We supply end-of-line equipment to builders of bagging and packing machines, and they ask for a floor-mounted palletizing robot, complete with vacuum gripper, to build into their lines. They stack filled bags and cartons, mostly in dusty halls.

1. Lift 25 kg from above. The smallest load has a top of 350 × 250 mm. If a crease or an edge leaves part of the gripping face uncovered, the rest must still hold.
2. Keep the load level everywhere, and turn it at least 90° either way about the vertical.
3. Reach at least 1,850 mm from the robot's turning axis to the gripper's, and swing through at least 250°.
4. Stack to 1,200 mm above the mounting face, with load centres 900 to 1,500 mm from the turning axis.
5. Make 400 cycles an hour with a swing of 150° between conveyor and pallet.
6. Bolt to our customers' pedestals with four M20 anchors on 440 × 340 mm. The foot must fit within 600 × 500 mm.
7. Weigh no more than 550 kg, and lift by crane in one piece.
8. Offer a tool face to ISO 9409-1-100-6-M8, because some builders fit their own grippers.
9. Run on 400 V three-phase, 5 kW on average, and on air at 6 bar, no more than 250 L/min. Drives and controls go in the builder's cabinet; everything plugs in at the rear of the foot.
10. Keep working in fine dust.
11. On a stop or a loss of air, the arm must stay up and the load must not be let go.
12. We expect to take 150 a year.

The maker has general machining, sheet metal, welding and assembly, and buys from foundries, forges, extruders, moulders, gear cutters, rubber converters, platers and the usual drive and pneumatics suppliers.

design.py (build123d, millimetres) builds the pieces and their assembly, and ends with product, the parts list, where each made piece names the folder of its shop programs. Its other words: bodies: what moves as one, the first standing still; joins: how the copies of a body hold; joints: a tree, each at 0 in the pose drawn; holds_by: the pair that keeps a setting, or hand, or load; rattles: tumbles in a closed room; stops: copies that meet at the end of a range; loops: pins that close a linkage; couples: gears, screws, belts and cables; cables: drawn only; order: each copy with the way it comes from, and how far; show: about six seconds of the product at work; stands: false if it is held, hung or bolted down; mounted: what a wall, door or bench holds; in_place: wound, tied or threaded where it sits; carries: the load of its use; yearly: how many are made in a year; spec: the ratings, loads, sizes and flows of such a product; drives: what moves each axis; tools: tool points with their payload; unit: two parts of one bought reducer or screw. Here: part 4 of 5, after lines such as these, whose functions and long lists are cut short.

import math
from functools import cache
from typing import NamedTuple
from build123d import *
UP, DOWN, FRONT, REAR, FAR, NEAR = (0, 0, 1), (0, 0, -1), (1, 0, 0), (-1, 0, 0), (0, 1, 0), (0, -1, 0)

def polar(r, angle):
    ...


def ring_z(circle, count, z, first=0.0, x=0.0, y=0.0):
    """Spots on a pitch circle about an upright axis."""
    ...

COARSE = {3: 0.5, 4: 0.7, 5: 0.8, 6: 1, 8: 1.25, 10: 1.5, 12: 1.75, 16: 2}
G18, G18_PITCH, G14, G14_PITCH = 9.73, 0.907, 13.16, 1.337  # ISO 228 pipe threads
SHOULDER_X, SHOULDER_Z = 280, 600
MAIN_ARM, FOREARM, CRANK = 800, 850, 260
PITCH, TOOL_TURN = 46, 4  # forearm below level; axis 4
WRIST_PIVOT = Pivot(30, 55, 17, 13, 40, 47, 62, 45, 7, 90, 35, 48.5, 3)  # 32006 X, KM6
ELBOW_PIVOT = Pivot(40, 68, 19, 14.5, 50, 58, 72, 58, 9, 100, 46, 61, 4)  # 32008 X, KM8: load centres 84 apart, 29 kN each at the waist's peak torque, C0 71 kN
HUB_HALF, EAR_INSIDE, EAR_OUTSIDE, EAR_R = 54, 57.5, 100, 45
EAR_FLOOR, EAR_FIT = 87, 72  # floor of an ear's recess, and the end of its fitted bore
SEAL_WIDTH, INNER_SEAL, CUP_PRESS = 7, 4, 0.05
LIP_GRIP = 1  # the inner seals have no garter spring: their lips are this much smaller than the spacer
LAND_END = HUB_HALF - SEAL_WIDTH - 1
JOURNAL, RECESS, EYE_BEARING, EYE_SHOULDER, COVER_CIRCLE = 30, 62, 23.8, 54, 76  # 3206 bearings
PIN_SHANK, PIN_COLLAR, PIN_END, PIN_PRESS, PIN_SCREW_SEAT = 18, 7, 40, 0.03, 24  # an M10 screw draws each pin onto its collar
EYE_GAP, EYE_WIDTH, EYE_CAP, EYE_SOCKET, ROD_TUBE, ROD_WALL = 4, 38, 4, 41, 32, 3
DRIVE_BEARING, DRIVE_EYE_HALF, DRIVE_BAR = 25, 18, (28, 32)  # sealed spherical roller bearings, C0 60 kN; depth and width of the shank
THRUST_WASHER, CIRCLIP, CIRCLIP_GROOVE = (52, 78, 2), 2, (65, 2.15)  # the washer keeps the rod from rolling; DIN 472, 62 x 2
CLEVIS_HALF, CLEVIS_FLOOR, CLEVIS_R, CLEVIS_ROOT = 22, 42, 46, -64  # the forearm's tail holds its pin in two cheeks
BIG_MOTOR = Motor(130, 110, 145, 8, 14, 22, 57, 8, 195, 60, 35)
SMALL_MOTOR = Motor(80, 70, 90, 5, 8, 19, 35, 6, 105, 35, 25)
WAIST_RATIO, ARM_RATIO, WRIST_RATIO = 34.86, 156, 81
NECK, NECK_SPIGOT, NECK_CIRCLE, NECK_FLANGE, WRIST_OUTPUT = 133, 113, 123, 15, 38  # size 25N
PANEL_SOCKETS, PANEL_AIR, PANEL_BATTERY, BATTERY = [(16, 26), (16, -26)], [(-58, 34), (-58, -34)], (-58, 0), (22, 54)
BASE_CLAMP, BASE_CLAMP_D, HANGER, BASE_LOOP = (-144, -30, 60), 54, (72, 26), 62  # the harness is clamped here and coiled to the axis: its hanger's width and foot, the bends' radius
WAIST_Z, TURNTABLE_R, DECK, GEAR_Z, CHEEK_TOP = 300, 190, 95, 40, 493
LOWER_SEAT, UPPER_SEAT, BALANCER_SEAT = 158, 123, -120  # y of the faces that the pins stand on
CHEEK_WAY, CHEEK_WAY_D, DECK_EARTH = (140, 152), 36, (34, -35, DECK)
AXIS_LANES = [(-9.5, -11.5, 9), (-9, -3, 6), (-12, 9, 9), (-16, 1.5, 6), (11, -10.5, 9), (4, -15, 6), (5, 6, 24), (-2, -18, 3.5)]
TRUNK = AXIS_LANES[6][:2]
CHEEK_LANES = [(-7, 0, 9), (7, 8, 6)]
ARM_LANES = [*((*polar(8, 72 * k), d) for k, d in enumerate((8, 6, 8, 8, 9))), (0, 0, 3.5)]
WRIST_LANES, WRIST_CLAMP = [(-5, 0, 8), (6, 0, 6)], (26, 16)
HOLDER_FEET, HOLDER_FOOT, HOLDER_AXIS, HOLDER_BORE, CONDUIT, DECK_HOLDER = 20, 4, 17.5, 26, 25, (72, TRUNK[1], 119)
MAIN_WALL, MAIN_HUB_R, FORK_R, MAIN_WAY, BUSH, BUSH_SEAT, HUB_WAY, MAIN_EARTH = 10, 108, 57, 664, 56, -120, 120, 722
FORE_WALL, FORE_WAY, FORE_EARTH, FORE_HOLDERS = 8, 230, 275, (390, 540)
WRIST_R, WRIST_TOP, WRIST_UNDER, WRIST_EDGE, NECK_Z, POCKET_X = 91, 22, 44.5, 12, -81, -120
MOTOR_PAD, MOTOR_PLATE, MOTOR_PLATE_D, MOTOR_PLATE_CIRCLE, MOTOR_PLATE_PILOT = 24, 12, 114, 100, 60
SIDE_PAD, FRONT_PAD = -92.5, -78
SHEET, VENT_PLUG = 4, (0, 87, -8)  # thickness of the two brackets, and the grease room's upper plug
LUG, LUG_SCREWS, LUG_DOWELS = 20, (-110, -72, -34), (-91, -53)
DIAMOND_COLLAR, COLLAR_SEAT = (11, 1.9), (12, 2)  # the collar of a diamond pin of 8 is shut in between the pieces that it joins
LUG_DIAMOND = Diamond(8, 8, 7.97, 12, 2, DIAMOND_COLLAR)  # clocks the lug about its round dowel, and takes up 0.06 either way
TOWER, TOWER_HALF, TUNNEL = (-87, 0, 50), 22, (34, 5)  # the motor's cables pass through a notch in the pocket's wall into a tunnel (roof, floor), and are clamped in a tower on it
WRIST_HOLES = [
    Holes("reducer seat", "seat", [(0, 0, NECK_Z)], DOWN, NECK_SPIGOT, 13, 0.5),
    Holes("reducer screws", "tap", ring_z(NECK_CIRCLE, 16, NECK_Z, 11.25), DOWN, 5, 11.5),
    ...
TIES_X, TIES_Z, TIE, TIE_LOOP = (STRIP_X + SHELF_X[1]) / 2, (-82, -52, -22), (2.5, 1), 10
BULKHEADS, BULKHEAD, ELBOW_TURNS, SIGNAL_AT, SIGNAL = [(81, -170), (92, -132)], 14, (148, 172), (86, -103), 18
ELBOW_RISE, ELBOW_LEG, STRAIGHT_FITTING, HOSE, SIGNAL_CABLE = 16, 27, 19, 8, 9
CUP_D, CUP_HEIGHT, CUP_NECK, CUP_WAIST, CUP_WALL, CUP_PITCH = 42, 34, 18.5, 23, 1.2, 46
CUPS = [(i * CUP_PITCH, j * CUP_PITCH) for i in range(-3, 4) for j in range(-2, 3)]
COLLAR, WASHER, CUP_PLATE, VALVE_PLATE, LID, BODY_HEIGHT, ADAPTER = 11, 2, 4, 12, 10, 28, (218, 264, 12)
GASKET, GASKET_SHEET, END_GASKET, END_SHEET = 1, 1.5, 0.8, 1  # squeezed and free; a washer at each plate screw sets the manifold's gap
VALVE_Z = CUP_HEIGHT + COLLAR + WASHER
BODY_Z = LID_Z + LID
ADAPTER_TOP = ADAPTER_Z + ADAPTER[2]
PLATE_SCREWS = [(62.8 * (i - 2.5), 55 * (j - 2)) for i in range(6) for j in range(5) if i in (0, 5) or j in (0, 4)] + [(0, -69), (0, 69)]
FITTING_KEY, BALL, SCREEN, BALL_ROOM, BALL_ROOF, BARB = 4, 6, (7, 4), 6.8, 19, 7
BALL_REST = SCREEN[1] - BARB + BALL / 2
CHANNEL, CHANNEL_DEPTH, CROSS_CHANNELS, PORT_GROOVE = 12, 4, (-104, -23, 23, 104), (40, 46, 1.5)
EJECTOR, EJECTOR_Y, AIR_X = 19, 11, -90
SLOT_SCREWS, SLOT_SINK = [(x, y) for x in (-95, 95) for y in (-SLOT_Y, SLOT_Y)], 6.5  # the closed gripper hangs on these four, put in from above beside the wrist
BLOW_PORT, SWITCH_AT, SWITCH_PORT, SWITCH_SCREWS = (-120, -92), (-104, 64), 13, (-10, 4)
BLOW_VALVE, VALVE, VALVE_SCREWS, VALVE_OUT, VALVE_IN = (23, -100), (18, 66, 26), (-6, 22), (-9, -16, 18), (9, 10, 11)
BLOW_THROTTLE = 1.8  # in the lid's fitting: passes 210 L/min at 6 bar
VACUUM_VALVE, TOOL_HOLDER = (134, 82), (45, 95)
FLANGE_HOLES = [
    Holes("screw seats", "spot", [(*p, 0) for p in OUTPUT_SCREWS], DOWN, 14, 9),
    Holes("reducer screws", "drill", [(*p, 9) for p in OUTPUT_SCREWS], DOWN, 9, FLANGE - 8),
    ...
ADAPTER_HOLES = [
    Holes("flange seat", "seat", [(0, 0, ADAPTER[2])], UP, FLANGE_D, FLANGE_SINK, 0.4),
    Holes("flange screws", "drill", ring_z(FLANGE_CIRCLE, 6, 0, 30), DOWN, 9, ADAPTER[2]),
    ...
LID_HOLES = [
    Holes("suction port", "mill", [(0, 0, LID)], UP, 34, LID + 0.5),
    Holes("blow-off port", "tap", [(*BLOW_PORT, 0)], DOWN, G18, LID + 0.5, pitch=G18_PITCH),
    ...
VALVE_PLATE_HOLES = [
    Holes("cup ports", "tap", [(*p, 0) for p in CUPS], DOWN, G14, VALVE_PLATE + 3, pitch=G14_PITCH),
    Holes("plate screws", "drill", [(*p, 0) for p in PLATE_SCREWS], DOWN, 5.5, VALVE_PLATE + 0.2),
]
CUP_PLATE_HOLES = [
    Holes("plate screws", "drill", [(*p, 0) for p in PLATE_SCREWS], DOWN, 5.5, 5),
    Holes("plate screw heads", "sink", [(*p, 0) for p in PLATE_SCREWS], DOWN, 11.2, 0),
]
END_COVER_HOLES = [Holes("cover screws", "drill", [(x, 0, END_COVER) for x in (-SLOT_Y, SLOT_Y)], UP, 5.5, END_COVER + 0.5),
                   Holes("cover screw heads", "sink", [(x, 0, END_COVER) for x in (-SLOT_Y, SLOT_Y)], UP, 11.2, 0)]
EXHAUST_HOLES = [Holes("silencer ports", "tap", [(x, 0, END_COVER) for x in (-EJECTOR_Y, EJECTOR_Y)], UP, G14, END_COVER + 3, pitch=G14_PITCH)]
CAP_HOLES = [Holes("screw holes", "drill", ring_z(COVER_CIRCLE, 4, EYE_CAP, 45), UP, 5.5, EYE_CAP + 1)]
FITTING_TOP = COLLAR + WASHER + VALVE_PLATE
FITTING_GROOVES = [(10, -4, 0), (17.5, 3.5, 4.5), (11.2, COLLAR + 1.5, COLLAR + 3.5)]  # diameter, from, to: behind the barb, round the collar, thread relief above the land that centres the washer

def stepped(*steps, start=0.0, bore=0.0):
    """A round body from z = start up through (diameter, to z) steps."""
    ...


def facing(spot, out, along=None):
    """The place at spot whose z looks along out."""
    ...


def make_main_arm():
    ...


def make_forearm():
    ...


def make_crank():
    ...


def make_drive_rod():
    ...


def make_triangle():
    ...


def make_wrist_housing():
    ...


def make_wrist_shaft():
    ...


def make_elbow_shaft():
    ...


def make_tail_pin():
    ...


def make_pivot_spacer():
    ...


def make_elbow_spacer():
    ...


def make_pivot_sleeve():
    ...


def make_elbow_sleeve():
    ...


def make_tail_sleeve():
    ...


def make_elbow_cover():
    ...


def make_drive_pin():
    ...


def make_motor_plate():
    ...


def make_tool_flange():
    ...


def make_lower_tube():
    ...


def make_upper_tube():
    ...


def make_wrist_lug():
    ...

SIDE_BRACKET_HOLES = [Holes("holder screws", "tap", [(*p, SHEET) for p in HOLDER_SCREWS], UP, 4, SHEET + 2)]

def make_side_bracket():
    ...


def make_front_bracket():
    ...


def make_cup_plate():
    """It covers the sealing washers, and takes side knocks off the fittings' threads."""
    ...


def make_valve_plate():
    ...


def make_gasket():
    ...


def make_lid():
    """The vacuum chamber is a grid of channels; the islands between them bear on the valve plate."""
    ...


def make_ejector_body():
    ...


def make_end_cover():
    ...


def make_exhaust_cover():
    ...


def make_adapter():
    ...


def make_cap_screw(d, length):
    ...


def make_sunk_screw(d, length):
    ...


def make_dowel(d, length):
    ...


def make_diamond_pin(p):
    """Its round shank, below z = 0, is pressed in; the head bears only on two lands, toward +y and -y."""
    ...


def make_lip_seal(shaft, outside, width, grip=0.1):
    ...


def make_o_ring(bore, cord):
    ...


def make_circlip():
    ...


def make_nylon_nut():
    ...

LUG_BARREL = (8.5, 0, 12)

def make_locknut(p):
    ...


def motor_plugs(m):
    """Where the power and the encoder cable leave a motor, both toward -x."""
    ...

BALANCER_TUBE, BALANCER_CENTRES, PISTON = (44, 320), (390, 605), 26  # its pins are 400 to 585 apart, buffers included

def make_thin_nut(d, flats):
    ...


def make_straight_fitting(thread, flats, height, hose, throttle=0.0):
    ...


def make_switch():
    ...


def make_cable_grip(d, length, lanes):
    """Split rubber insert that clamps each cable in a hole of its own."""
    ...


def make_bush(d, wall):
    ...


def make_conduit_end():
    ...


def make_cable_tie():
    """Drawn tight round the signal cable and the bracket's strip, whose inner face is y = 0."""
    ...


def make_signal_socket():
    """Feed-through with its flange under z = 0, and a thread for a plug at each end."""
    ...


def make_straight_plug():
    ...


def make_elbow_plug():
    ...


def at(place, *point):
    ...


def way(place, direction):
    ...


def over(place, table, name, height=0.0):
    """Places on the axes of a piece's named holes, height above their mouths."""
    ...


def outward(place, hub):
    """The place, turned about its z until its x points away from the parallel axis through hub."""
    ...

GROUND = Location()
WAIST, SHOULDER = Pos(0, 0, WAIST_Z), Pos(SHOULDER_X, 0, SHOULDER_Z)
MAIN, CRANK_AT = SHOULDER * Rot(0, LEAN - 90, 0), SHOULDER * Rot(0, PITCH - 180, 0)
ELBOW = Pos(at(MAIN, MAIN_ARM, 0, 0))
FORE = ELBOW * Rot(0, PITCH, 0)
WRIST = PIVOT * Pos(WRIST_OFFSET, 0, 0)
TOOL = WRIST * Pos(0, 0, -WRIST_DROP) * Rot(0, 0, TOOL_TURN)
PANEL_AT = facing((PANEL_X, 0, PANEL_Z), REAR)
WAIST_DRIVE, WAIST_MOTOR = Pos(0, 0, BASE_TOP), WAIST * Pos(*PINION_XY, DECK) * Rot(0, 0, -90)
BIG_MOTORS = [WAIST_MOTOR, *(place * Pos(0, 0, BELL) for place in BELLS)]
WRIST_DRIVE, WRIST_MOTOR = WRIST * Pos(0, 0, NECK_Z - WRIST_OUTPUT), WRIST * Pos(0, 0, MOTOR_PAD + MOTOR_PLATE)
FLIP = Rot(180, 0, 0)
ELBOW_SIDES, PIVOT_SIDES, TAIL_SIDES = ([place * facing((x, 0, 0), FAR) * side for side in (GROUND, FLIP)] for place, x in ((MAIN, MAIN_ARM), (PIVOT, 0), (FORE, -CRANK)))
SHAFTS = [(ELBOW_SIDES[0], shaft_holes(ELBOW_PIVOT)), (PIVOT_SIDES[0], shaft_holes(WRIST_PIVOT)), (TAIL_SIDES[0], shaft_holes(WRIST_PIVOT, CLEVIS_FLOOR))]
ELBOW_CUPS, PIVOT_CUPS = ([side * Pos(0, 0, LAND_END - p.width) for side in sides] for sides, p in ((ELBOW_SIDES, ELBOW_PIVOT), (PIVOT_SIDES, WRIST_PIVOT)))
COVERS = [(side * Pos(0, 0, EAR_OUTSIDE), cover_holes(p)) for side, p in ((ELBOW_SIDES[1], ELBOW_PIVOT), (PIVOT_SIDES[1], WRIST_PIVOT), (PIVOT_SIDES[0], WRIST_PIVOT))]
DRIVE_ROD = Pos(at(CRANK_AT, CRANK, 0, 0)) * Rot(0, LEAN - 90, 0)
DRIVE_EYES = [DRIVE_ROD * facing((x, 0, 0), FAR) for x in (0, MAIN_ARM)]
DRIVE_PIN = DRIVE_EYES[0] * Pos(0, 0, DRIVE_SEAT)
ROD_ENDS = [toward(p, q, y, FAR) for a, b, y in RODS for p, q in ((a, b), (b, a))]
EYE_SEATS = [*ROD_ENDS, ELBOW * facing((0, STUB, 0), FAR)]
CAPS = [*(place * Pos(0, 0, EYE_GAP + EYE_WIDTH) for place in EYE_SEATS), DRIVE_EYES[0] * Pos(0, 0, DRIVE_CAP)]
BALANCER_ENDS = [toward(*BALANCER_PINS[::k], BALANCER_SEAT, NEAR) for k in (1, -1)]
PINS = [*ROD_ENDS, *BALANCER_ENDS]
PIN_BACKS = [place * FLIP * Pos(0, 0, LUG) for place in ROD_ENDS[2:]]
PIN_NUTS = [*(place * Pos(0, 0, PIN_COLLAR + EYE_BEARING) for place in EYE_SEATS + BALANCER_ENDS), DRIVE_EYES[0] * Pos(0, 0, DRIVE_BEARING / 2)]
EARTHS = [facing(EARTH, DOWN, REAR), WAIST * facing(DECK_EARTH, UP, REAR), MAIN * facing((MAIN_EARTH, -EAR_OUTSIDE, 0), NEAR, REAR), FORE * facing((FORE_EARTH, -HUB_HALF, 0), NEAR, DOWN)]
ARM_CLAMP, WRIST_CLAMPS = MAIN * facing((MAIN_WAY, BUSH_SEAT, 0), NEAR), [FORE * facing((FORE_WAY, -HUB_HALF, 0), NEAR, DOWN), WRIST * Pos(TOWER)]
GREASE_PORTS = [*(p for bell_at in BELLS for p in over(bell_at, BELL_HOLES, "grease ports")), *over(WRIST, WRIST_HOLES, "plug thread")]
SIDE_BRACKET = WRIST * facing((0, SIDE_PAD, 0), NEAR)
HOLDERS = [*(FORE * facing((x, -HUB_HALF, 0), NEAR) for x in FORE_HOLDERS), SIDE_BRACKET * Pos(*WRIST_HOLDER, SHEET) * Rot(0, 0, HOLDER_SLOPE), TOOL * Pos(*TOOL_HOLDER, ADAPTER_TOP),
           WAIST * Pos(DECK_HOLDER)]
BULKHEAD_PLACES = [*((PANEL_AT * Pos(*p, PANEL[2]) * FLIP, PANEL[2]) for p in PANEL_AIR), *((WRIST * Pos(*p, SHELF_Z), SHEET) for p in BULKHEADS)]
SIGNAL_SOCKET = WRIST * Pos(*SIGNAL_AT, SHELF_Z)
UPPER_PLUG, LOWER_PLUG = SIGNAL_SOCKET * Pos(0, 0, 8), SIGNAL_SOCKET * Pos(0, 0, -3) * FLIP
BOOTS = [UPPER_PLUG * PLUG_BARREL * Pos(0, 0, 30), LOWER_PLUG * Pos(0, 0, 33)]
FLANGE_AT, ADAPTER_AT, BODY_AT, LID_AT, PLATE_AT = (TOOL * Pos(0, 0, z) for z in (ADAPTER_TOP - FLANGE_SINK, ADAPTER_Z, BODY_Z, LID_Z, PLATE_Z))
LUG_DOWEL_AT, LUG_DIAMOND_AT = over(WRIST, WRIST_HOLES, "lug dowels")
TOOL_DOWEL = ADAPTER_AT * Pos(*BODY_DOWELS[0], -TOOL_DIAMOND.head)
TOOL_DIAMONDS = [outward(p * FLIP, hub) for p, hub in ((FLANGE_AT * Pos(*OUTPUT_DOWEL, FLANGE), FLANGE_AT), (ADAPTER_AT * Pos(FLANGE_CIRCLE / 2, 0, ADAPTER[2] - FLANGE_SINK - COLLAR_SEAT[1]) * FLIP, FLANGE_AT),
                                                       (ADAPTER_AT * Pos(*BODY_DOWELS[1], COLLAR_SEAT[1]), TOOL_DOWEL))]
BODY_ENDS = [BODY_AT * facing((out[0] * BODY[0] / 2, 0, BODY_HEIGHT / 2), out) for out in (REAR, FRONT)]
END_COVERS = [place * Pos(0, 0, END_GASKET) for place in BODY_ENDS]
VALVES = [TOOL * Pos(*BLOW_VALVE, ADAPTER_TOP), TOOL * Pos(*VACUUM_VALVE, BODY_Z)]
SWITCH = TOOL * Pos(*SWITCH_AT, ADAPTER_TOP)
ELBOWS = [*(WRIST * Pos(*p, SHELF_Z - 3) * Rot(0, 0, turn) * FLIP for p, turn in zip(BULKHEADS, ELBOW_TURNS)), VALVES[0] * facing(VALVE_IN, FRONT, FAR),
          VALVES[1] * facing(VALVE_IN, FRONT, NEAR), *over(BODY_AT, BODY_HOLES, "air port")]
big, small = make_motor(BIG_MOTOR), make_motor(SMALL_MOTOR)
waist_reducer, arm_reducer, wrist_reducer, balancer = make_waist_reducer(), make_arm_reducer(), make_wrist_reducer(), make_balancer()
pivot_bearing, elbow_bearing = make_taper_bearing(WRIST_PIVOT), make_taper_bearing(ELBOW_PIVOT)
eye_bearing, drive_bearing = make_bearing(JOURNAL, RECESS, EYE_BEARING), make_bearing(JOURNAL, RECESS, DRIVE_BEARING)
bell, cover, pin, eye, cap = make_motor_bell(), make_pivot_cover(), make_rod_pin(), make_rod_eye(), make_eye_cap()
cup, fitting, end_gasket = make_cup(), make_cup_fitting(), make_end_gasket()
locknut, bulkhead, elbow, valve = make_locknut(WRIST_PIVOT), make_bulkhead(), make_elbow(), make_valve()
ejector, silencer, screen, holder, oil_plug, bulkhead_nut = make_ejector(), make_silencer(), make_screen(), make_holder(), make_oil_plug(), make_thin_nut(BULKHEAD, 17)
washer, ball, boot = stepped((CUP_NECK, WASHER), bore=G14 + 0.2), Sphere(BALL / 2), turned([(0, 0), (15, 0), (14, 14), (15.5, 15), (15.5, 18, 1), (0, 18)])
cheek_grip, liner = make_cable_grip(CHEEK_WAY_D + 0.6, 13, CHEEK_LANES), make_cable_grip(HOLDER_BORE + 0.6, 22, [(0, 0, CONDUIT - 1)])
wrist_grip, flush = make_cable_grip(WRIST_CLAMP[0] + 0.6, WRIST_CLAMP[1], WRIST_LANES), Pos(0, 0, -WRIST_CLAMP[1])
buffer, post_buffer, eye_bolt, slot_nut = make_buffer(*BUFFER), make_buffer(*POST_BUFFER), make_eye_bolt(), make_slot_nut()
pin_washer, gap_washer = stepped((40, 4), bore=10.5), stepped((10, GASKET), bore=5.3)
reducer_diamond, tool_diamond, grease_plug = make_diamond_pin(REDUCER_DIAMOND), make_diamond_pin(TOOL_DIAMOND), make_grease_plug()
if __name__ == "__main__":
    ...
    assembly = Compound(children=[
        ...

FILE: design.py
        MAIN * make_main_arm(),  # Main arm-1
        CRANK_AT * make_crank(),  # Crank-1
        FORE * make_forearm(),  # Forearm-1
        ELBOW * make_triangle(),  # Triangle-1
        ARM_CLAMP * flush * make_cable_grip(BUSH + 0.6, WRIST_CLAMP[1], ARM_LANES),  # Cable bush-1
        *[p * flush * wrist_grip for p in WRIST_CLAMPS],  # Wrist cable clamp
        MAIN * facing((0, 31.7, 0), NEAR) * make_bush(HUB_WAY + 2, 6),  # Hub grommet-1
        ELBOW_SIDES[0] * make_elbow_shaft(),  # Elbow shaft-1
        PIVOT_SIDES[0] * make_wrist_shaft(),  # Wrist shaft-1
        TAIL_SIDES[0] * make_tail_pin(),  # Tail pin-1
        *[q * make_cap_screw(5, 16) for p, holes in SHAFTS for q in over(p, holes, "screw holes")],  # Shaft screw
        *[p * elbow_bearing[0] for p in ELBOW_CUPS],  # Elbow inner ring
        *[p * elbow_bearing[1] for p in ELBOW_CUPS],  # Elbow outer ring
        *[p * pivot_bearing[0] for p in PIVOT_CUPS],  # Pivot inner ring
        *[p * pivot_bearing[1] for p in PIVOT_CUPS],  # Pivot outer ring
        ELBOW_SIDES[0] * make_elbow_spacer(),  # Elbow spacer-1
        PIVOT_SIDES[0] * make_pivot_spacer(),  # Pivot spacer-1
        *[p * Pos(0, 0, -ELBOW_PIVOT.cage - INNER_SEAL) * make_lip_seal(ELBOW_PIVOT.land, ELBOW_PIVOT.inner_seal, INNER_SEAL, LIP_GRIP) for p in ELBOW_CUPS],  # Elbow inner seal
        *[p * Pos(0, 0, -WRIST_PIVOT.cage - INNER_SEAL) * make_lip_seal(WRIST_PIVOT.land, WRIST_PIVOT.inner_seal, INNER_SEAL, LIP_GRIP) for p in PIVOT_CUPS],  # Pivot inner seal
        *[p * Pos(0, 0, HUB_HALF - SEAL_WIDTH) * make_lip_seal(ELBOW_PIVOT.land, ELBOW_PIVOT.recess, SEAL_WIDTH) for p in ELBOW_SIDES],  # Elbow seal
        *[p * Pos(0, 0, HUB_HALF - SEAL_WIDTH) * make_lip_seal(WRIST_PIVOT.land, WRIST_PIVOT.recess, SEAL_WIDTH) for p in PIVOT_SIDES],  # Pivot seal
        ELBOW_SIDES[1] * Pos(0, 0, LAND_END) * make_elbow_sleeve(),  # Elbow sleeve-1
        PIVOT_SIDES[1] * Pos(0, 0, LAND_END) * make_pivot_sleeve(),  # Pivot sleeve-1
        TAIL_SIDES[1] * Pos(0, 0, DRIVE_BEARING / 2) * make_tail_sleeve(),  # Tail sleeve-1
        ELBOW_SIDES[1] * Pos(0, 0, EAR_FLOOR + 1) * make_locknut(ELBOW_PIVOT),  # Elbow nut-1
        PIVOT_SIDES[1] * Pos(0, 0, EAR_FLOOR + 1) * locknut,  # Pivot nut-1
        TAIL_SIDES[1] * Pos(0, 0, CLEVIS_FLOOR + 1) * locknut,  # Tail nut-1
        COVERS[0][0] * make_elbow_cover(),  # Elbow cover-1
        *[p * cover for p, holes in COVERS[1:]],  # Pivot cover
        *[q * make_cap_screw(5, 12) for p, holes in COVERS for q in over(p, holes, "screw holes")],  # Cover screw
        DRIVE_PIN * make_drive_pin(),  # Drive pin-1
        DRIVE_PIN * Pos(0, 0, PIN_SCREW_SEAT) * make_cap_screw(10, 70),  # Drive pin screw-1
        DRIVE_PIN * stepped(THRUST_WASHER[1:], bore=THRUST_WASHER[0]),  # Thrust washer-1
        DRIVE_ROD * make_drive_rod(),  # Drive rod-1
        *[p * Pos(0, 0, -DRIVE_BEARING / 2) * drive_bearing[0] for p in DRIVE_EYES],  # Drive inner ring
        *[p * Pos(0, 0, -DRIVE_BEARING / 2) * drive_bearing[1] for p in DRIVE_EYES],  # Drive outer ring
        DRIVE_EYES[1] * Pos(0, 0, DRIVE_BEARING / 2) * make_circlip(),  # Circlip-1
        *[p * pin for p in PINS],  # Rod pin
        *[p * Pos(0, 0, PIN_SCREW_SEAT) * make_cap_screw(10, 55) for p in (PINS[0], *BALANCER_ENDS)],  # Pin screw
        *[p * Pos(0, 0, PIN_SCREW_SEAT) * make_cap_screw(10, 60) for p in PINS[1:4]],  # Long pin screw
        *[p * pin_washer for p in PIN_BACKS],  # Pin washer
        *[p * Pos(0, 0, 4) * make_nylon_nut() for p in PIN_BACKS],  # Back nut
        *[p * Pos(0, 0, EYE_GAP) * eye for p in ROD_ENDS],  # Rod eye
        ROD_ENDS[0] * Pos(0, 0, EYE_GAP + EYE_WIDTH / 2) * make_lower_tube(),  # Lower tube-1
        ROD_ENDS[2] * Pos(0, 0, EYE_GAP + EYE_WIDTH / 2) * make_upper_tube(),  # Upper tube-1
        *[p * Pos(0, 0, PIN_COLLAR) * eye_bearing[0] for p in EYE_SEATS],  # Eye inner ring
        *[p * Pos(0, 0, PIN_COLLAR) * eye_bearing[1] for p in EYE_SEATS],  # Eye outer ring
        *[p * locknut for p in PIN_NUTS],  # Pin nut
        *[p * cap for p in CAPS],  # Eye cap
        *[q * make_cap_screw(5, 12) for p in CAPS for q in over(p, CAP_HOLES, "screw holes")],  # Cap screw
        BALANCER_ENDS[0] * Pos(0, 0, PIN_COLLAR) * balancer[0],  # Balancer cylinder-1
        BALANCER_ENDS[1] * Pos(0, 0, PIN_COLLAR) * balancer[1],  # Balancer rod-1
        *[p * Pos(0, 0, PIN_COLLAR) * balancer[2] for p in BALANCER_ENDS],  # Balancer sleeve
        WRIST * make_wrist_housing(),  # Wrist housing-1
        WRIST * facing((0, UPPER_SEAT, 0), NEAR) * make_wrist_lug(),  # Wrist lug-1
        LUG_DOWEL_AT * Pos(0, 0, -11) * make_dowel(8, 30),  # Lug dowel-1
        outward(LUG_DIAMOND_AT, LUG_DOWEL_AT) * Pos(0, 0, -COLLAR_SEAT[1]) * make_diamond_pin(LUG_DIAMOND),  # Lug diamond pin-1
        *[p * make_cap_screw(10, 35) for p in over(WRIST, WRIST_HOLES, "lug screws", LUG)],  # Lug screw
        *[p * oil_plug for p in GREASE_PORTS],  # Oil plug
        WRIST_DRIVE * wrist_reducer[0],  # Wrist reducer case-1
        WRIST_DRIVE * Rot(0, 0, TOOL_TURN) * wrist_reducer[1],  # Wrist reducer carrier-1
        WRIST_DRIVE * wrist_reducer[2],  # Wrist reducer input-1
        WRIST_DRIVE * Pos(0, 0, 45) * FLIP * make_cap_screw(6, 90),  # Wrist input screw-1
        *[p * make_cap_screw(5, 25) for p in over(WRIST, WRIST_HOLES, "reducer screws", NECK_FLANGE)],  # Neck screw
        WRIST * Pos(0, 0, MOTOR_PAD) * make_motor_plate(),  # Motor plate-1
        *[p * make_cap_screw(6, 20) for p in over(WRIST, WRIST_HOLES, "motor plate screws", MOTOR_PLATE)],  # Motor plate screw
        WRIST_MOTOR * small[0],  # Wrist stator-1
        WRIST_MOTOR * small[1],  # Wrist rotor-1
        WRIST_MOTOR * small[2],  # Wrist brake-1
        WRIST_MOTOR * small[3],  # Wrist encoder-1
        WRIST_MOTOR * small[4],  # Wrist power plug-1
        WRIST_MOTOR * small[5],  # Wrist encoder plug-1
        *[WRIST_MOTOR * Pos(q) * make_cap_screw(5, 16) for q in ring_z(SMALL_MOTOR.circle, 4, SMALL_MOTOR.flange, 45)],  # Wrist motor screw
        SIDE_BRACKET * make_side_bracket(),  # Side bracket-1
        WRIST * make_front_bracket(),  # Front bracket-1
        *[WRIST * Pos(TIES_X, FRONT_PAD, z) * make_cable_tie() for z in TIES_Z],  # Cable tie
        *[p * make_cap_screw(6, 12) for name in ("side bracket screws", "front bracket screws") for p in over(WRIST, WRIST_HOLES, name, SHEET)],  # Bracket screw
        *[p * holder for p in HOLDERS],  # Conduit holder
        *[p * Pos(0, y, HOLDER_FOOT) * make_cap_screw(4, 12) for p in (*HOLDERS[:2], *HOLDERS[3:]) for y in (-HOLDER_FEET, HOLDER_FEET)],  # Holder screw
        *[p * make_cap_screw(4, 8) for p in over(SIDE_BRACKET, SIDE_BRACKET_HOLES, "holder screws", HOLDER_FOOT)],  # Short holder screw
        HOLDERS[2] * facing((0, 0, HOLDER_AXIS), FRONT) * make_conduit_end(),  # Conduit end-1
        *[p * facing((-11, 0, HOLDER_AXIS), FRONT) * liner for p in HOLDERS[3:]],  # Cable clamp liner
        *[p * bulkhead for p, sheet in BULKHEAD_PLACES],  # Bulkhead
        *[p * Pos(0, 0, sheet) * bulkhead_nut for p, sheet in BULKHEAD_PLACES],  # Bulkhead nut
        *[p * elbow for p in ELBOWS],  # Air elbow
        SIGNAL_SOCKET * make_signal_socket(),  # Signal socket-1
        SIGNAL_SOCKET * Pos(0, 0, SHEET) * make_thin_nut(SIGNAL, 22),  # Signal nut-1
        UPPER_PLUG * make_elbow_plug(),  # Elbow plug-1
        LOWER_PLUG * make_straight_plug(),  # Straight plug-1
        BOOTS[0] * boot,  # Elbow plug boot-1
        BOOTS[1] * boot,  # Straight plug boot-1
        FLANGE_AT * make_tool_flange(),  # Tool flange-1
        *[p * make_cap_screw(8, 30) for p in over(FLANGE_AT, FLANGE_HOLES, "reducer screws")],  # Flange screw
        TOOL_DOWEL * make_dowel(8, 16),  # Tool dowel-1
        *[p * tool_diamond for p in TOOL_DIAMONDS],  # Tool diamond pin
        ADAPTER_AT * make_adapter(),  # Adapter plate-1
        *[p * make_sunk_screw(8, 20) for p in over(ADAPTER_AT, ADAPTER_HOLES, "flange screws", -0.19)],  # Adapter screw
        BODY_AT * make_ejector_body(),  # Ejector body-1
        *[ADAPTER_AT * Pos(*p, -2.5) * slot_nut for p in SLOT_SCREWS],  # Slot nut
        *[p * make_cap_screw(6, 12) for p in over(ADAPTER_AT, ADAPTER_HOLES, "slot screw seats", -SLOT_SINK)],  # Slot screw
        *[BODY_AT * facing((0, y, BODY_HEIGHT / 2), FRONT) * ejector for y in (-EJECTOR_Y, EJECTOR_Y)],  # Ejector
        *[p * Pos(0, 0, (END_GASKET - END_SHEET) / 2) * end_gasket for p in BODY_ENDS],  # End gasket
        END_COVERS[0] * make_end_cover(),  # End cover-1
        END_COVERS[1] * make_exhaust_cover(),  # Exhaust cover-1
        *[q * make_sunk_screw(5, 20) for p in END_COVERS for q in over(p, END_COVER_HOLES, "cover screws")],  # End screw
        *[p * silencer for p in over(END_COVERS[1], EXHAUST_HOLES, "silencer ports")],  # Silencer
        LID_AT * make_lid(),  # Lid-1
        BODY_AT * Pos(0, 0, -PORT_GROOVE[2] / 2) * make_o_ring(PORT_GROOVE[0], 2),  # Port O-ring-1
        *[p * make_sunk_screw(6, 20) for p in over(LID_AT, LID_HOLES, "body screws", -0.18)],  # Body screw
        LID_AT * Pos(0, 0, -(GASKET + GASKET_SHEET) / 2) * make_gasket(),  # Manifold gasket-1
        *[LID_AT * Pos(*p, -GASKET) * gap_washer for p in PLATE_SCREWS],  # Gap washer
        TOOL * Pos(0, 0, VALVE_Z) * make_valve_plate(),  # Valve plate-1
        PLATE_AT * make_cup_plate(),  # Cup plate-1
        *[p * make_sunk_screw(5, 25) for p in over(PLATE_AT, CUP_PLATE_HOLES, "plate screws")],  # Plate screw
        *[TOOL * Pos(*p, CUP_HEIGHT + BALL_REST) * ball for p in CUPS],  # Valve ball
        *[TOOL * Pos(*p, CUP_HEIGHT - BARB) * screen for p in CUPS],  # Screen
        *[TOOL * Pos(*p, VALVE_Z - WASHER) * washer for p in CUPS],  # Sealing washer
        *[TOOL * Pos(*p, CUP_HEIGHT) * fitting for p in CUPS],  # Cup fitting
        *[TOOL * Pos(*p, 0) * cup for p in CUPS],  # Cup
        VALVES[0] * valve,  # Blow-off valve-1
        VALVES[1] * valve,  # Vacuum valve-1
        *[p * Pos(0, y, VALVE[2] - 1) * make_cap_screw(3, 30) for p in VALVES for y in VALVE_SCREWS],  # Valve screw
        *[p * facing(VALVE_OUT, REAR) * make_straight_fitting(G18, 13, STRAIGHT_FITTING, HOSE) for p in VALVES],  # Valve fitting
        TOOL * Pos(*BLOW_PORT, BODY_Z) * make_straight_fitting(G18, 13, 9, HOSE, BLOW_THROTTLE),  # Lid fitting-1
        TOOL * Pos(SWITCH_AT[0], SWITCH_AT[1] + SWITCH_PORT, BODY_Z) * make_straight_fitting(5, 8, 12, 4),  # Switch fitting-1
        SWITCH * make_switch(),  # Vacuum switch-1
        *[SWITCH * Pos(0, y, 4.5) * make_cap_screw(3, 10) for y in SWITCH_SCREWS],  # Switch screw
    ])


# ================================================================ Cables and hoses
# A path is a list of (body, point); a run is a list of [body, point, direction].

def on(body, place, *points):
    return [(body, Vector(at(place, *p))) for p in points]


def beside(path, u, v, across=FRONT):
    """The path of one line in a bundle, u and v off its middle."""
    ways = [(b[1] - a[1]).normalized() for a, b in zip(path, path[1:])]
    side = (Vector(across) - ways[0] * Vector(across).dot(ways[0])).normalized()
    offset = side * u + ways[0].cross(side) * v
    out = [(path[0][0], path[0][1] + offset)]
    for (body, point), before, after in zip(path[1:], ways, [*ways[1:], ways[-1]]):
        mitre = offset - before * (offset.dot(before + after) / before.dot(before + after))
        out.append((body, point + mitre))
        offset = mitre - after * mitre.dot(after)
    return out


def laid(path, radius):
    """Straight between the path's points, with bends of radius at its corners."""
    ways = [(b[1] - a[1]).normalized() for a, b in zip(path, path[1:])]
    run = [[*path[0], ways[0]]]
    for (body, point), before, after in zip(path[1:], ways, ways[1:]):
        back = radius * math.tan(math.radians(before.get_angle(after)) / 2)
        run += [[body, point - before * back, before], [body, point + after * back, after]] if back > 2 else [[body, point, after]]
    return [*run, [*path[-1], ways[-1]]]


def hung(path, first=None, last=None):
    """In one sweep through the path's points; first and last are the directions at its ends."""
    legs = [b[1] - a[1] for a, b in zip(path, path[1:])]
    ways = [Vector(first or legs[0]), *(a / a.length ** 2 + b / b.length ** 2 for a, b in zip(legs, legs[1:])), Vector(last or legs[-1])]
    return [[body, point, direction.normalized()] for (body, point), direction in zip(path, ways)]


def wound(path, radius, pitch):
    """The path of a spiral wrap's overlapping edge."""
    middle = Edge.make_spline([point for _, point in path])
    steps = round(6 * middle.length / pitch)
    frames = [Plane(middle @ (k / steps), x_dir=(middle % (k / steps)).cross(Vector(FAR)), z_dir=middle % (k / steps)) for k in range(steps + 1)]
    return [(path[0][0], frame.from_local_coords(polar(radius, 60 * k))) for k, frame in enumerate(frames)]


def cable(d, finish, *runs):
    return {"d": d, "finish": finish, "through": [[body, list(point), list(direction)] for run in runs for body, point, direction in run]}


def abreast(run, offset):
    """The run of a line that keeps its place in a bundle, and ends offset from its middle."""
    out, offset, after = [], Vector(offset), run[-1][2]
    for body, point, before in run[::-1]:
        offset, after = offset - (before + after) * (offset.dot(before) / (1 + before.dot(after))), before
        out.insert(0, [body, point + offset, before])
    return out


def coil(u, v):
    """From the base's clamp, three quarters round a loop and up the cable tube, u and v off axis 1. A free metre takes the waist's swing."""
    (x, y, z), wide = BASE_CLAMP, 2 * BASE_LOOP + 2
    middle = on("base", GROUND, (x - 8, y, z), (wide, y, z), (wide, wide, z), (0, wide, z), (0, 0, z)) + on("waist", WAIST, (0, 0, DECK - 10))
    return abreast(laid(middle, BASE_LOOP), (u, v, 0))


def from_panel(start, run, d):
    """A run, led back from the base's clamp to its place on the connector panel."""
    clamp, lead = run[0][1], Vector(3.2 * d, 0, 0)
    return laid([("base", p) for p in (Vector(start), Vector(start) + lead, clamp - lead, clamp)], 3.2 * d)[:-1] + run


def to_motor(body, place, plug, lead=40):
    return on(body, place, (plug[0] - lead, *plug[1:]), plug)

def harness():
    black, green, blue, grey = "black rubber", "#1f7a3c plastic", "#0a4fd0 plastic", "#8d9094 plastic"
    power_pins, signal_pins = ([at(PANEL_AT, x + u, y, -18) for u in (26, 9, -9, -26, -36, 36)] for x, y in PANEL_SOCKETS)
    air = [at(place, 0, 0, 20) for place, sheet in BULKHEAD_PLACES]
    power, encoder = motor_plugs(BIG_MOTOR)
    (px, pz), (ex, ez) = ((CHEEK_WAY[0] + u, WAIST_Z + CHEEK_WAY[1] + v) for u, v, _ in CHEEK_LANES)
    behind = at(WAIST_MOTOR, *encoder)[0]
    routes = [(445, [], 38),
              (425, [(behind, 14, 425)], 68),
              (436, [(12, 48, 436), (px, 48, pz), (px, 300, pz)], 92),
              (426, [(-16, 60, 426), (ex, 60, ez), (ex, at(BIG_MOTORS[1], *encoder)[1], ez)], 100),
              (435, [(52, -16, 435), (90, -16, 435), (px, -16, pz), (px, -250, pz)], 91),
              (444, [(70, -18, 444), (ex, -8, ez), (ex, at(BIG_MOTORS[2], *encoder)[1], ez)], 93)]
    (u, v, wire), arch, earthed = AXIS_LANES[-1], 28, "green yellow plastic"
    lugs = [on(body, place, (*LUG_BARREL[:2], arch), LUG_BARREL) for body, place in zip(("base", "waist", "main arm", "forearm"), EARTHS)]
    earth = on("base", GROUND, power_pins[4], (BASE_CLAMP[0] + 30, *power_pins[4][1:])) + lugs[0]
    bond = on("waist", WAIST, (u, v, DECK - 10), (u, v, DECK + arch)) + lugs[1]
    cables = [cable(wire, earthed, laid(earth, 4 * wire)), cable(wire, earthed, from_panel(power_pins[5], coil(u, v), wire), laid(bond, 4 * wire)[1:])]
    for k, ((height, path, lead), (u, v, d)) in enumerate(zip(routes, AXIS_LANES)):
        run = from_panel((power_pins, signal_pins)[k % 2][k // 2], coil(u, v), d)
        path = [run[-1][:2], *on("waist", GROUND, (u, v, height), *path), *to_motor("waist", BIG_MOTORS[k // 2], (power, encoder)[k % 2], lead)]
        cables.append(cable(d, (black, green)[k % 2], run, laid(path, 3.2 * d)[1:]))
    for colour, v in (("red", 4), ("black", -4)):
        (x, y), depth = PANEL_SOCKETS[1], -BATTERY[1] - 14
        lead = on("base", PANEL_AT, (PANEL_BATTERY[0], v, -BATTERY[1]), (PANEL_BATTERY[0], v, depth), (x - 32 + v, y + 11, depth), (x - 32 + v, y + 11, -18))
        cables.append(cable(2, f"{colour} plastic", laid(lead, 8)))

    # Six lines go on as one bundle: into the main arm along the shoulder axis, and out through a clamp below the elbow
    _, y, z = at(HOLDERS[4], 0, 0, HOLDER_AXIS)
    trunk = coil(*TRUNK)
    trunk += laid([trunk[-1][:2], *on("waist", GROUND, (*TRUNK, z), (170, y, z), (215, -5, z + 10), (SHOULDER_X, -5, 510), (SHOULDER_X, -5, SHOULDER_Z)),
                   *on("main arm", MAIN, (0, 69, 0), (290, 73, 0), (440, 30, 0), (555, -70, -23), (595, -70, -23), (MAIN_WAY, -67, 0), (MAIN_WAY, BUSH_SEAT, 0))], 36)[1:]
    arm = [from_panel(start, abreast(trunk, way(ARM_CLAMP, (u, v, 0))), d)
           for start, (u, v, d) in zip((power_pins[3], signal_pins[3], air[0], air[1], signal_pins[4], power_pins[4]), ARM_LANES)]
    bond = [arm[5][-1][:2], *on("main arm", ARM_CLAMP, (0, 0, 20)), *on("main arm", EARTHS[2], (*LUG_BARREL[:2], 40), LUG_BARREL)]
    # The earth jumper passes close in front of the elbow's axis, so that it still has slack when the arm is stretched
    jumper = lugs[2][1:] + on("forearm", FORE, (24, -141, -52), (10, -143, 0), (52, -138, 32), (120, -138, 4), (195, -134, -32), (255, -112, -22)) + lugs[3][1:]
    cables += [cable(wire, earthed, arm[5], laid(bond, 4 * wire)[1:]), cable(wire, earthed, hung(jumper, NEAR, FAR))]

    # Axis 4's pair loops beside the elbow to a clamp in the forearm. Two slack turns inside feed the wrist pivot, where each cable
    # slides in a braided sleeve under the spacer and into the wrist's tunnel; beyond the tower's clamp nothing moves
    sags = [[(10, -28), (38, -13)], [(20, -29), (47, -15)]]
    climbs = [[(-92, 0, 80), (-86, -55, 86)], [(-81, 0, 76), (-62, -30, 114), (-62, -55, 140), (-62, -55, 188.5)]]
    for run, (u, _, d), finish, y, plug, sag, climb in zip(arm, WRIST_LANES, (black, grey), (-6, 6), motor_plugs(SMALL_MOTOR), sags, climbs):
        entry = on("forearm", WRIST_CLAMPS[0], (u, 0, 25), (u, 0, -44), (u, 30, -44))
        loop = [run[-1][:2], *on("forearm", FORE, (44 + y, -186 + y, -76), (56 + y, -208 + y, -y - 10), (160, -180 + y, 4 - y)), entry[0]]
        turns = on("forearm", FORE, *((315 + 35 * k, a, b - 4 - k) for k in range(9) for a, b in [polar(-19, 90 * k - 3 * y)]))
        sleeved = on("forearm", FORE, (FOREARM - 130, y, -26), (FOREARM - 70, y, -27), (FOREARM - 20, y, -28), *((FOREARM + x, y, z) for x, z in sag))
        tunnel = laid(on("wrist", WRIST, (POCKET_X - 8, y, -8), (POCKET_X - 1, y, 2), (TOWER[0] + u, 0, 16.5), (TOWER[0] + u, 0, TOWER[2])), 27)
        sleeve = hung([*sleeved, tunnel[0][:2]])[:-1] + tunnel
        rise = laid([tunnel[-1][:2], *on("wrist", WRIST, *climb), *on("wrist", WRIST_MOTOR, plug)], 3.2 * d)
        cables += [cable(d, finish, run, hung(loop)[1:-1], laid(entry, 26), hung(entry[-1:] + turns + sleeved[:1])[1:-1], sleeve, rise[1:]), cable(d + 1, black, sleeve[:-1])]

    # The conduit along the forearm carries both air lines and the gripper's signal cable to the wrist; it slides 45 in its holders as the wrist tilts
    side = -HUB_HALF - HOLDER_AXIS
    slope = way(HOLDERS[2], FRONT)
    conduit = [*on("forearm", FORE, (FORE_HOLDERS[0] - 70, side, 0), (FORE_HOLDERS[0] + 20, side, 0), (FORE_HOLDERS[1] - 20, side, 0), (FORE_HOLDERS[1] + 14, side, 0),
                   (FORE_HOLDERS[1] + 20, side, 0)),
               *on("wrist", WRIST, (-180, -119, 59)), *on("wrist", HOLDERS[2], (-22, 0, HOLDER_AXIS), (-13, 0, HOLDER_AXIS), (25, 0, HOLDER_AXIS), (31, 0, HOLDER_AXIS))]
    cables.append(cable(CONDUIT, grey, hung(conduit[:-2], last=slope)))
    tails = [(on("wrist", WRIST, (-30, -120, 10), (18, -137, 9)) + on("wrist", ELBOWS[0], (ELBOW_LEG, 0, ELBOW_RISE)), way(ELBOWS[0], REAR)),
             (on("wrist", WRIST, (-38, -114, 3), (15, -121, 6)) + on("wrist", ELBOWS[1], (ELBOW_LEG, 0, ELBOW_RISE)), way(ELBOWS[1], REAR)),
             (on("wrist", WRIST, (-61, -110, 9), (-42, -107, 20), (-19, -103, 47), (10, -102, 72)) + on("wrist", BOOTS[0], (0, 0, 18)), way(BOOTS[0], DOWN))]
    for run, d, finish, lane, (tail, last) in zip(arm[2:], (HOSE, HOSE, SIGNAL_CABLE), ("clear", black, black), ((2, 5), (-5, 0), (3, -4)), tails):
        sleeved = beside(on("forearm", FORE, (28, -178, -76), (-14, -190, 12), (38, -172, 82), (160, -122, 66), (268, -80, 18)) + conduit, *lane, UP)
        cables.append(cable(d, finish, run, hung([run[-1][:2], *sleeved, *tail], last=last)[1:]))

    holder_z = ADAPTER_TOP + HOLDER_AXIS
    wrap = [*on("wrist", WRIST, (108, -163, 74), (160, -159, 105), (232, -156, 123), (300, -152, 107), (336, -147, 47), (316, -141, -20), (277, -133, -83), (228, -120, -139)),
            *on("tool", TOOL, (190, -85, 82), (180, -8, 94), (140, 62, 120), *((TOOL_HOLDER[0] + u, TOOL_HOLDER[1], holder_z) for u in (22, 14, -14, -22)), (-25, 88, 134), (-68, 60, 141))]
    cables += [cable(CONDUIT, "black plastic", hung(wrap)), *(cable(3, "black plastic", hung(wound(part, CONDUIT / 2 - 0.6, 25))) for part in (wrap[:8], wrap[8:12]))]
    feeds = [(on("wrist", GROUND, air[2]), (0, 6), 9, on("tool", TOOL, (172, -10, 84)), ELBOWS[3]),
             (on("wrist", GROUND, air[3]) + on("wrist", WRIST, (108, -143, 80)), (0, -6), 10, on("tool", TOOL, (140, 30, 114), (98, 12, 121), (66, -30, 121)), ELBOWS[2])]
    for start, lane, leave, tail, end in feeds:
        path = start + beside(wrap, *lane, UP)[1:leave] + tail + on("tool", end, (ELBOW_LEG, 0, ELBOW_RISE))
        cables.append(cable(HOSE, blue, hung(path, UP, way(end, REAR))))
    tied = [(TIES_X, FRONT_PAD + TIE_LOOP / 2, z) for z in TIES_Z]
    drop = on("wrist", BOOTS[1], (0, 0, 18)) + on("wrist", WRIST, (73, -121, -81), (77.5, -114, -102), (88.5, -97, -110.5), (100.5, -77.5, -101), *tied, (104, -72, 45), (116, -105, 88))
    cables.append(cable(SIGNAL_CABLE, black, hung(drop + beside(wrap, 5, 0, UP)[1:3], DOWN)))
    leads = [(17, on("tool", TOOL, (-79, 34, 135), (-97, 22, 121)) + on("tool", SWITCH, (0, -18, 4)), way(SWITCH, FAR)),
             (17, on("tool", TOOL, (-84, 20, 122), (-72, -45, 114), (-48, -94, 124), (-16, -103, 126)) + on("tool", VALVES[0], (-VALVE[0] / 2, -1, 21)), way(TOOL, FRONT)),
             (10, on("tool", TOOL, (146, 16, 96)) + on("tool", VALVES[1], (0, -VALVE[1] / 2 - 1, 20)), way(TOOL, FAR))]
    for (leave, tail, last), cores in zip(leads, (("brown", "blue", "black"), ("brown", "blue"), ("brown", "blue"))):
        path = drop + beside(wrap, 5, 0, UP)[1:leave] + tail
        cables.append(cable(3.5, grey, hung(path, DOWN, last)))
        cables += [cable(1.2, f"{colour} plastic", hung(beside(path, *polar(0.8, 360 * k / len(cores))), DOWN, last)) for k, colour in enumerate(cores)]

    # On the gripper: blow-off to the lid, drive air to the ejectors, and the switch's sensing tube
    outlet = (VALVE_OUT[0] - STRAIGHT_FITTING, *VALVE_OUT[1:])
    arch = on("tool", TOOL, (-44, -111, 134), (-74, -105, 134), (-99, -100, 126), (-114, -95, 113), (-120, -92, 96), (*BLOW_PORT, BODY_Z + 9))
    port = (SWITCH_AT[0], SWITCH_AT[1] + SWITCH_PORT)
    return [*cables, cable(HOSE, blue, hung(on("tool", VALVES[0], outlet) + arch, way(TOOL, REAR), DOWN)),
            cable(HOSE, blue, hung(on("tool", VALVES[1], outlet) + on("tool", ELBOWS[4], (ELBOW_LEG, 0, ELBOW_RISE)), way(TOOL, REAR), way(TOOL, REAR))),
            cable(4, blue, hung(on("tool", TOOL, (*port, BODY_Z + 12), (*port, ADAPTER_TOP))))]


# ================================================================ The product

ORANGE, BLACK, SILVER, RED = "#f59309 paint", "black paint", "#e4e6e8 aluminium", "#d3142f aluminium"


def made(folder, material, finish, **more):
    return {"folder": folder, "material": material, "finish": finish, **more}


def bought(name, material, finish, grams, *threads, **more):
    return {"bought": name, "material": material, "finish": finish, "grams": grams, "threads": [t for some in threads for t in some], **more}


def screw(size, finish="blackened steel", standard="ISO4762"):
    return {"bought": f"{standard} {size}", "finish": finish}


def thread(male, d, pitch, start, end):
    return [{"male": male, "d": d, "pitch": pitch, "from": [0, 0, start], "to": [0, 0, end]}]


def tapped(holes, pitch=0.0):
    return [{"male": False, "d": holes.d, "pitch": pitch or COARSE[holes.d], "from": spot, "to": tuple(Vector(spot) - Vector(holes.out) * holes.depth)} for spot in holes.spots]


def each(name, *numbers):
    """Copies by number; a pair stands for all from its first to its last."""
    return [f"{name}-{k}" for n in numbers or (1,) for k in (range(n[0], n[1] + 1) if isinstance(n, tuple) else (n,))]


def set_of(name, size, *sets):
    return each(name, *((size * (k - 1) + 1, size * k) for k in sets))


def ones(*names):
    return [f"{name}-1" for name in names]


def put(copies, direction=None, travel=40):
    return {"put": copies, **({"from": list(direction), "travel": travel} if direction else {})}


def motor_case(k):
    return [f"Motor {part}-{k}" for part in ("stator", "brake", "encoder", "power plug", "encoder plug")]


def earth_point(k):
    return [f"Earth {part}-{k}" for part in ("lug", "washer", "screw")]


def rings(kind, *numbers):
    return each(f"{kind} inner ring", *numbers) + each(f"{kind} outer ring", *numbers)


def pinned(*ends):
    return [copy for end in ends for copy in PIN_SETS[end - 1]] + each("Eye inner ring", *ends) + each("Pin nut", *ends)


def fit_pin(number, out=FAR):
    """A pin is pressed in and screwed down; in a thin plate the screw takes a washer and nut from behind."""
    return [put([copy], Vector(out) * (1 if k < 2 else -1), 90) for k, copy in enumerate(PIN_SETS[number - 1])]


def capped(*ends):
    return each("Eye outer ring", *ends) + each("Eye cap", *ends) + set_of("Cap screw", 4, *ends)


def close_eyes(*ends):
    return [put(each("Pin nut", *ends), FAR), put(each("Eye cap", *ends), FAR), put(set_of("Cap screw", 4, *ends), FAR)]


def fit_rod(name, tube, a, b):
    along = Vector(way(ROD_ENDS[a - 1], FRONT))
    return [{"group": name, "steps": [put([tube]), put(each("Rod eye", a), -along), put(each("Rod eye", b), along), put(rings("Eye", a), FAR), put(rings("Eye", b), FAR)]},
            put([f"@{name}"], FAR), *close_eyes(a, b)]


def fit_arm_drive(k, out, link):
    """Reducer of axis 2 or 3 from outside the waist's cheek, its link from above and onto pilot and dowel, then bell and motor."""
    unit = [put(each("Arm reducer case", k) + each("Arm reducer carrier", k)), put(each("Hub O-ring", k), -Vector(out)), put(each("Bell O-ring", k), out)]
    return [{"group": f"reducer {k + 1}", "steps": unit}, put(each("Reducer dowel", k + 2), out), put([f"@reducer {k + 1}"], out, 60), put(set_of("Case screw", 2, k), out, 80),
            {"put": [link], "path": [list(Vector(out) * -12), [0, 0, 380]]}, put(set_of("Hub screw", 9, k), out, 130), put(each("Motor bell", k), out, 60),
            put(set_of("Bell screw", 12, k), out, 120), put(each("Motor O-ring", k + 1), out),
            {"group": f"motor {k + 1}", "steps": [put(motor_case(k + 1) + each("Motor rotor", k + 1)), put(each("Arm reducer input", k), -Vector(out), 60),
                                                   put(each("Arm input screw", k), -Vector(out), 70)]},
            put([f"@motor {k + 1}"], out, 130), put(set_of("Motor screw", 4, k + 1), out, 320), put(set_of("Oil plug", 2, k), out)]


def fit_hub(kind):
    """The inner seals go in first, and hold the spacer on the axis until the shaft comes."""
    sides = ((1, FAR), (2, NEAR))
    return [*(put(each(f"{kind} inner seal", k), out) for k, out in sides), put(ones(f"{kind} spacer"), NEAR, 90),
            *(put(copies, out) for k, out in sides for copies in (rings(kind, k), each(f"{kind} seal", k)))]


def fit_shaft(k, shaft, kind):
    return [put([shaft], FAR, 210), put(set_of("Shaft screw", 6, k), FAR, 70), put(ones(f"{kind} sleeve"), NEAR, 60), put(ones(f"{kind} nut"), NEAR)]


def screw_in(name, first, places, travel=25):
    return [put(each(name, k), way(place, UP), travel) for k, place in enumerate(places, first)]


def hinge(name, parent, child, point, axis=FAR, **more):
    return {"name": name, "type": "hinge", "on": parent, "moves": child, "at": list(point), "axis": list(axis), **more}


def eye_centre(place):
    return at(place, 0, 0, PIN_COLLAR + EYE_BEARING / 2)


BIG_SERVO = "AC servo motor, 130 frame, 400 V 3.8 kW, 15 N m at 2500 rpm, with shaft seal, thermal protector, 24 V spring brake and multi-turn absolute encoder"
SMALL_SERVO = "AC servo motor, 80 frame, 400 V 1 kW, 3.18 N m at 3000 rpm, with shaft seal, thermal protector, 24 V spring brake and multi-turn absolute encoder"
WAIST_RV = f"hollow cycloidal reducer, RV-200C class, ratio {WAIST_RATIO}, 1960 N m, with output seal, main bearings and input sleeve"
ARM_RV = f"cycloidal reducer, RV-160N class, ratio {ARM_RATIO}, 1600 N m, with output seal, main bearings and input gear"
WRIST_RV = f"cycloidal reducer, RV-25N class, ratio {WRIST_RATIO}, 245 N m, with output seal, main bearings and input gear"
GAS_SPRING = "gas tension spring (balancing cylinder) 4500 N, {} to {} between centres, with bushed eyes on inner sleeves and a fitting collar".format(*BALANCER_CENTRES)
BATTERY_HOLDER = "panel battery holder with screw cap, nut and 3.6 V AA lithium cell"
BULKHEAD_UNION, FEED_THROUGH = "bulkhead push-in fitting 8 mm to G1/8, with nut", "circular feed-through connector, 6 poles, 24 V 5 A, with nut"
ELBOW_PLUG, STRAIGHT_PLUG = "circular elbow plug, 6 poles, with cable clamp and boot", "circular straight plug, 6 poles, with cable clamp and boot"
WRIST_MOTOR_CASE = ones("Wrist stator", "Wrist brake", "Wrist encoder", "Wrist power plug", "Wrist encoder plug")
TIES = each("Cable tie", (1, len(TIES_Z)))
HUB_PARTS = [copy for kind in ("Elbow", "Pivot") for part in ("outer ring", "seal", "inner seal") for copy in each(f"{kind} {part}", 1, 2)]
PIN_SETS = [["Rod pin-1", "Pin screw-1"], ["Rod pin-2", "Long pin screw-1"],
            ["Rod pin-3", "Long pin screw-2", "Pin washer-1", "Back nut-1"], ["Rod pin-4", "Long pin screw-3", "Pin washer-2", "Back nut-2"],
            ["Rod pin-5", "Pin screw-2"], ["Rod pin-6", "Pin screw-3"]]
ALL_CUPS, TOOL_X, TOOL_Y = (1, len(CUPS)), Vector(way(TOOL, FRONT)), Vector(way(TOOL, FAR))

product = {
    "name": "Four-axis palletizing robot with a 35-cup vacuum gripper",
    "yearly": 150,
    "pieces": {
        "Base": made("base", "cast iron", ORANGE),
        "Waist": made("waist", "ductile iron EN-GJS-600-3", ORANGE),
        "Main arm": made("main_arm", "ductile iron", ORANGE),
        "Crank": made("crank", "ductile iron", ORANGE),
        "Forearm": made("forearm", "aluminium A356", ORANGE),
        "Triangle": made("triangle", "aluminium A356", ORANGE),
        "Wrist housing": made("wrist_housing", "cast iron", ORANGE),
        "Motor bell": made("motor_bell", "aluminium 6061-T6", ORANGE),
        "Connector panel": made("panel", "mild steel S235", BLACK),
        "Cable tube": made("cable_tube", "steel C45", "blackened steel"),
        "Centre gear": made("centre_gear", "case-hardening steel 16MnCr5", "steel"),
        "Pinion": made("pinion", "case-hardening steel 16MnCr5", "steel"),
        "Elbow shaft": made("elbow_shaft", "alloy steel 42CrMo4", "steel"),
        "Wrist shaft": made("wrist_shaft", "alloy steel 42CrMo4", "steel"),
        "Pivot spacer": made("pivot_spacer", "steel C45", "steel"),
        "Pivot sleeve": made("pivot_sleeve", "alloy steel 42CrMo4", "steel"),
        "Pivot cover": made("pivot_cover", "aluminium 6061-T6", ORANGE),
        "Elbow spacer": made("elbow_spacer", "steel C45", "steel"),
        "Elbow sleeve": made("elbow_sleeve", "alloy steel 42CrMo4", "steel"),
        "Elbow cover": made("elbow_cover", "aluminium 6061-T6", ORANGE),
        "Drive rod": made("drive_rod", "ductile iron", ORANGE),
        "Tail pin": made("tail_pin", "alloy steel 42CrMo4", "blackened steel"),
        "Tail sleeve": made("tail_sleeve", "alloy steel 42CrMo4", "steel"),
        "Harness hanger": made("hanger", "mild steel S235", BLACK),
        "Rod pin": made("rod_pin", "alloy steel 42CrMo4", "blackened steel"),
        "Drive pin": made("drive_pin", "alloy steel 42CrMo4", "blackened steel"),
        "Stop post": made("stop_post", "steel C45", "blackened steel"),
        "Stop dog": made("stop_dog", "structural steel S355", BLACK),
        "Rod eye": made("rod_eye", "structural steel S355", ORANGE),
        "Lower tube": made("lower_tube", "structural steel S355", ORANGE),
        "Upper tube": made("upper_tube", "structural steel S355", ORANGE),
        "Eye cap": made("eye_cap", "aluminium 6061-T6", ORANGE),
        "Wrist lug": made("wrist_lug", "structural steel S355", ORANGE),
        "Motor plate": made("motor_plate", "steel C45", BLACK),
        "Tool flange": made("tool_flange", "alloy steel 42CrMo4", "blackened steel"),
        "Side bracket": made("side_bracket", "structural steel S355", BLACK),
        "Front bracket": made("front_bracket", "structural steel S355", BLACK),
        "Adapter plate": made("adapter", "aluminium 6061-T6", SILVER),
        "Ejector body": made("ejector_body", "aluminium 6063-T6", SILVER),
        "End cover": made("end_cover", "aluminium 6061-T6", RED),
        "Exhaust cover": made("exhaust_cover", "aluminium 6061-T6", RED),
        "End gasket": made("end_gasket", "rubber NBR", "black rubber"),
        "Lid": made("lid", "aluminium 6061-T6", SILVER),
        "Manifold gasket": made("gasket", "foam", "black rubber"),  # closed-cell EPDM
        "Valve plate": made("valve_plate", "aluminium 6061-T6", SILVER, threads=tapped(VALVE_PLATE_HOLES[0]._replace(depth=VALVE_PLATE), G14_PITCH)),
        "Cup plate": made("cup_plate", "aluminium 6061-T6", SILVER),
        "Cup fitting": made("cup_fitting", "brass C360", "nickel", threads=thread(True, G14, G14_PITCH, FITTING_GROOVES[2][2], FITTING_TOP)),
        "Cup": made("cup", "silicone", "#d90f2c rubber"),
        "Motor stator": bought(BIG_SERVO, "steel", BLACK, 9200),
        "Motor rotor": bought(BIG_SERVO, "steel", "steel", 4100, thread(False, 6, 1, -BIG_MOTOR.reach, 18 - BIG_MOTOR.reach)),
        "Motor brake": bought(BIG_SERVO, "steel", BLACK, 2400),
        "Motor encoder": bought(BIG_SERVO, "aluminium", "dark grey paint", 450),
        "Motor power plug": bought(BIG_SERVO, "zinc", "nickel", 130),
        "Motor encoder plug": bought(BIG_SERVO, "zinc", "nickel", 60),
        "Wrist stator": bought(SMALL_SERVO, "steel", BLACK, 2000),
        "Wrist rotor": bought(SMALL_SERVO, "steel", "steel", 900, thread(False, 6, 1, -SMALL_MOTOR.reach, 18 - SMALL_MOTOR.reach)),
        "Wrist brake": bought(SMALL_SERVO, "steel", BLACK, 650),
        "Wrist encoder": bought(SMALL_SERVO, "aluminium", "dark grey paint", 150),
        "Wrist power plug": bought(SMALL_SERVO, "zinc", "nickel", 130),
        "Wrist encoder plug": bought(SMALL_SERVO, "zinc", "nickel", 60),
        "Waist reducer case": bought(WAIST_RV, "steel", BLACK, 21000),
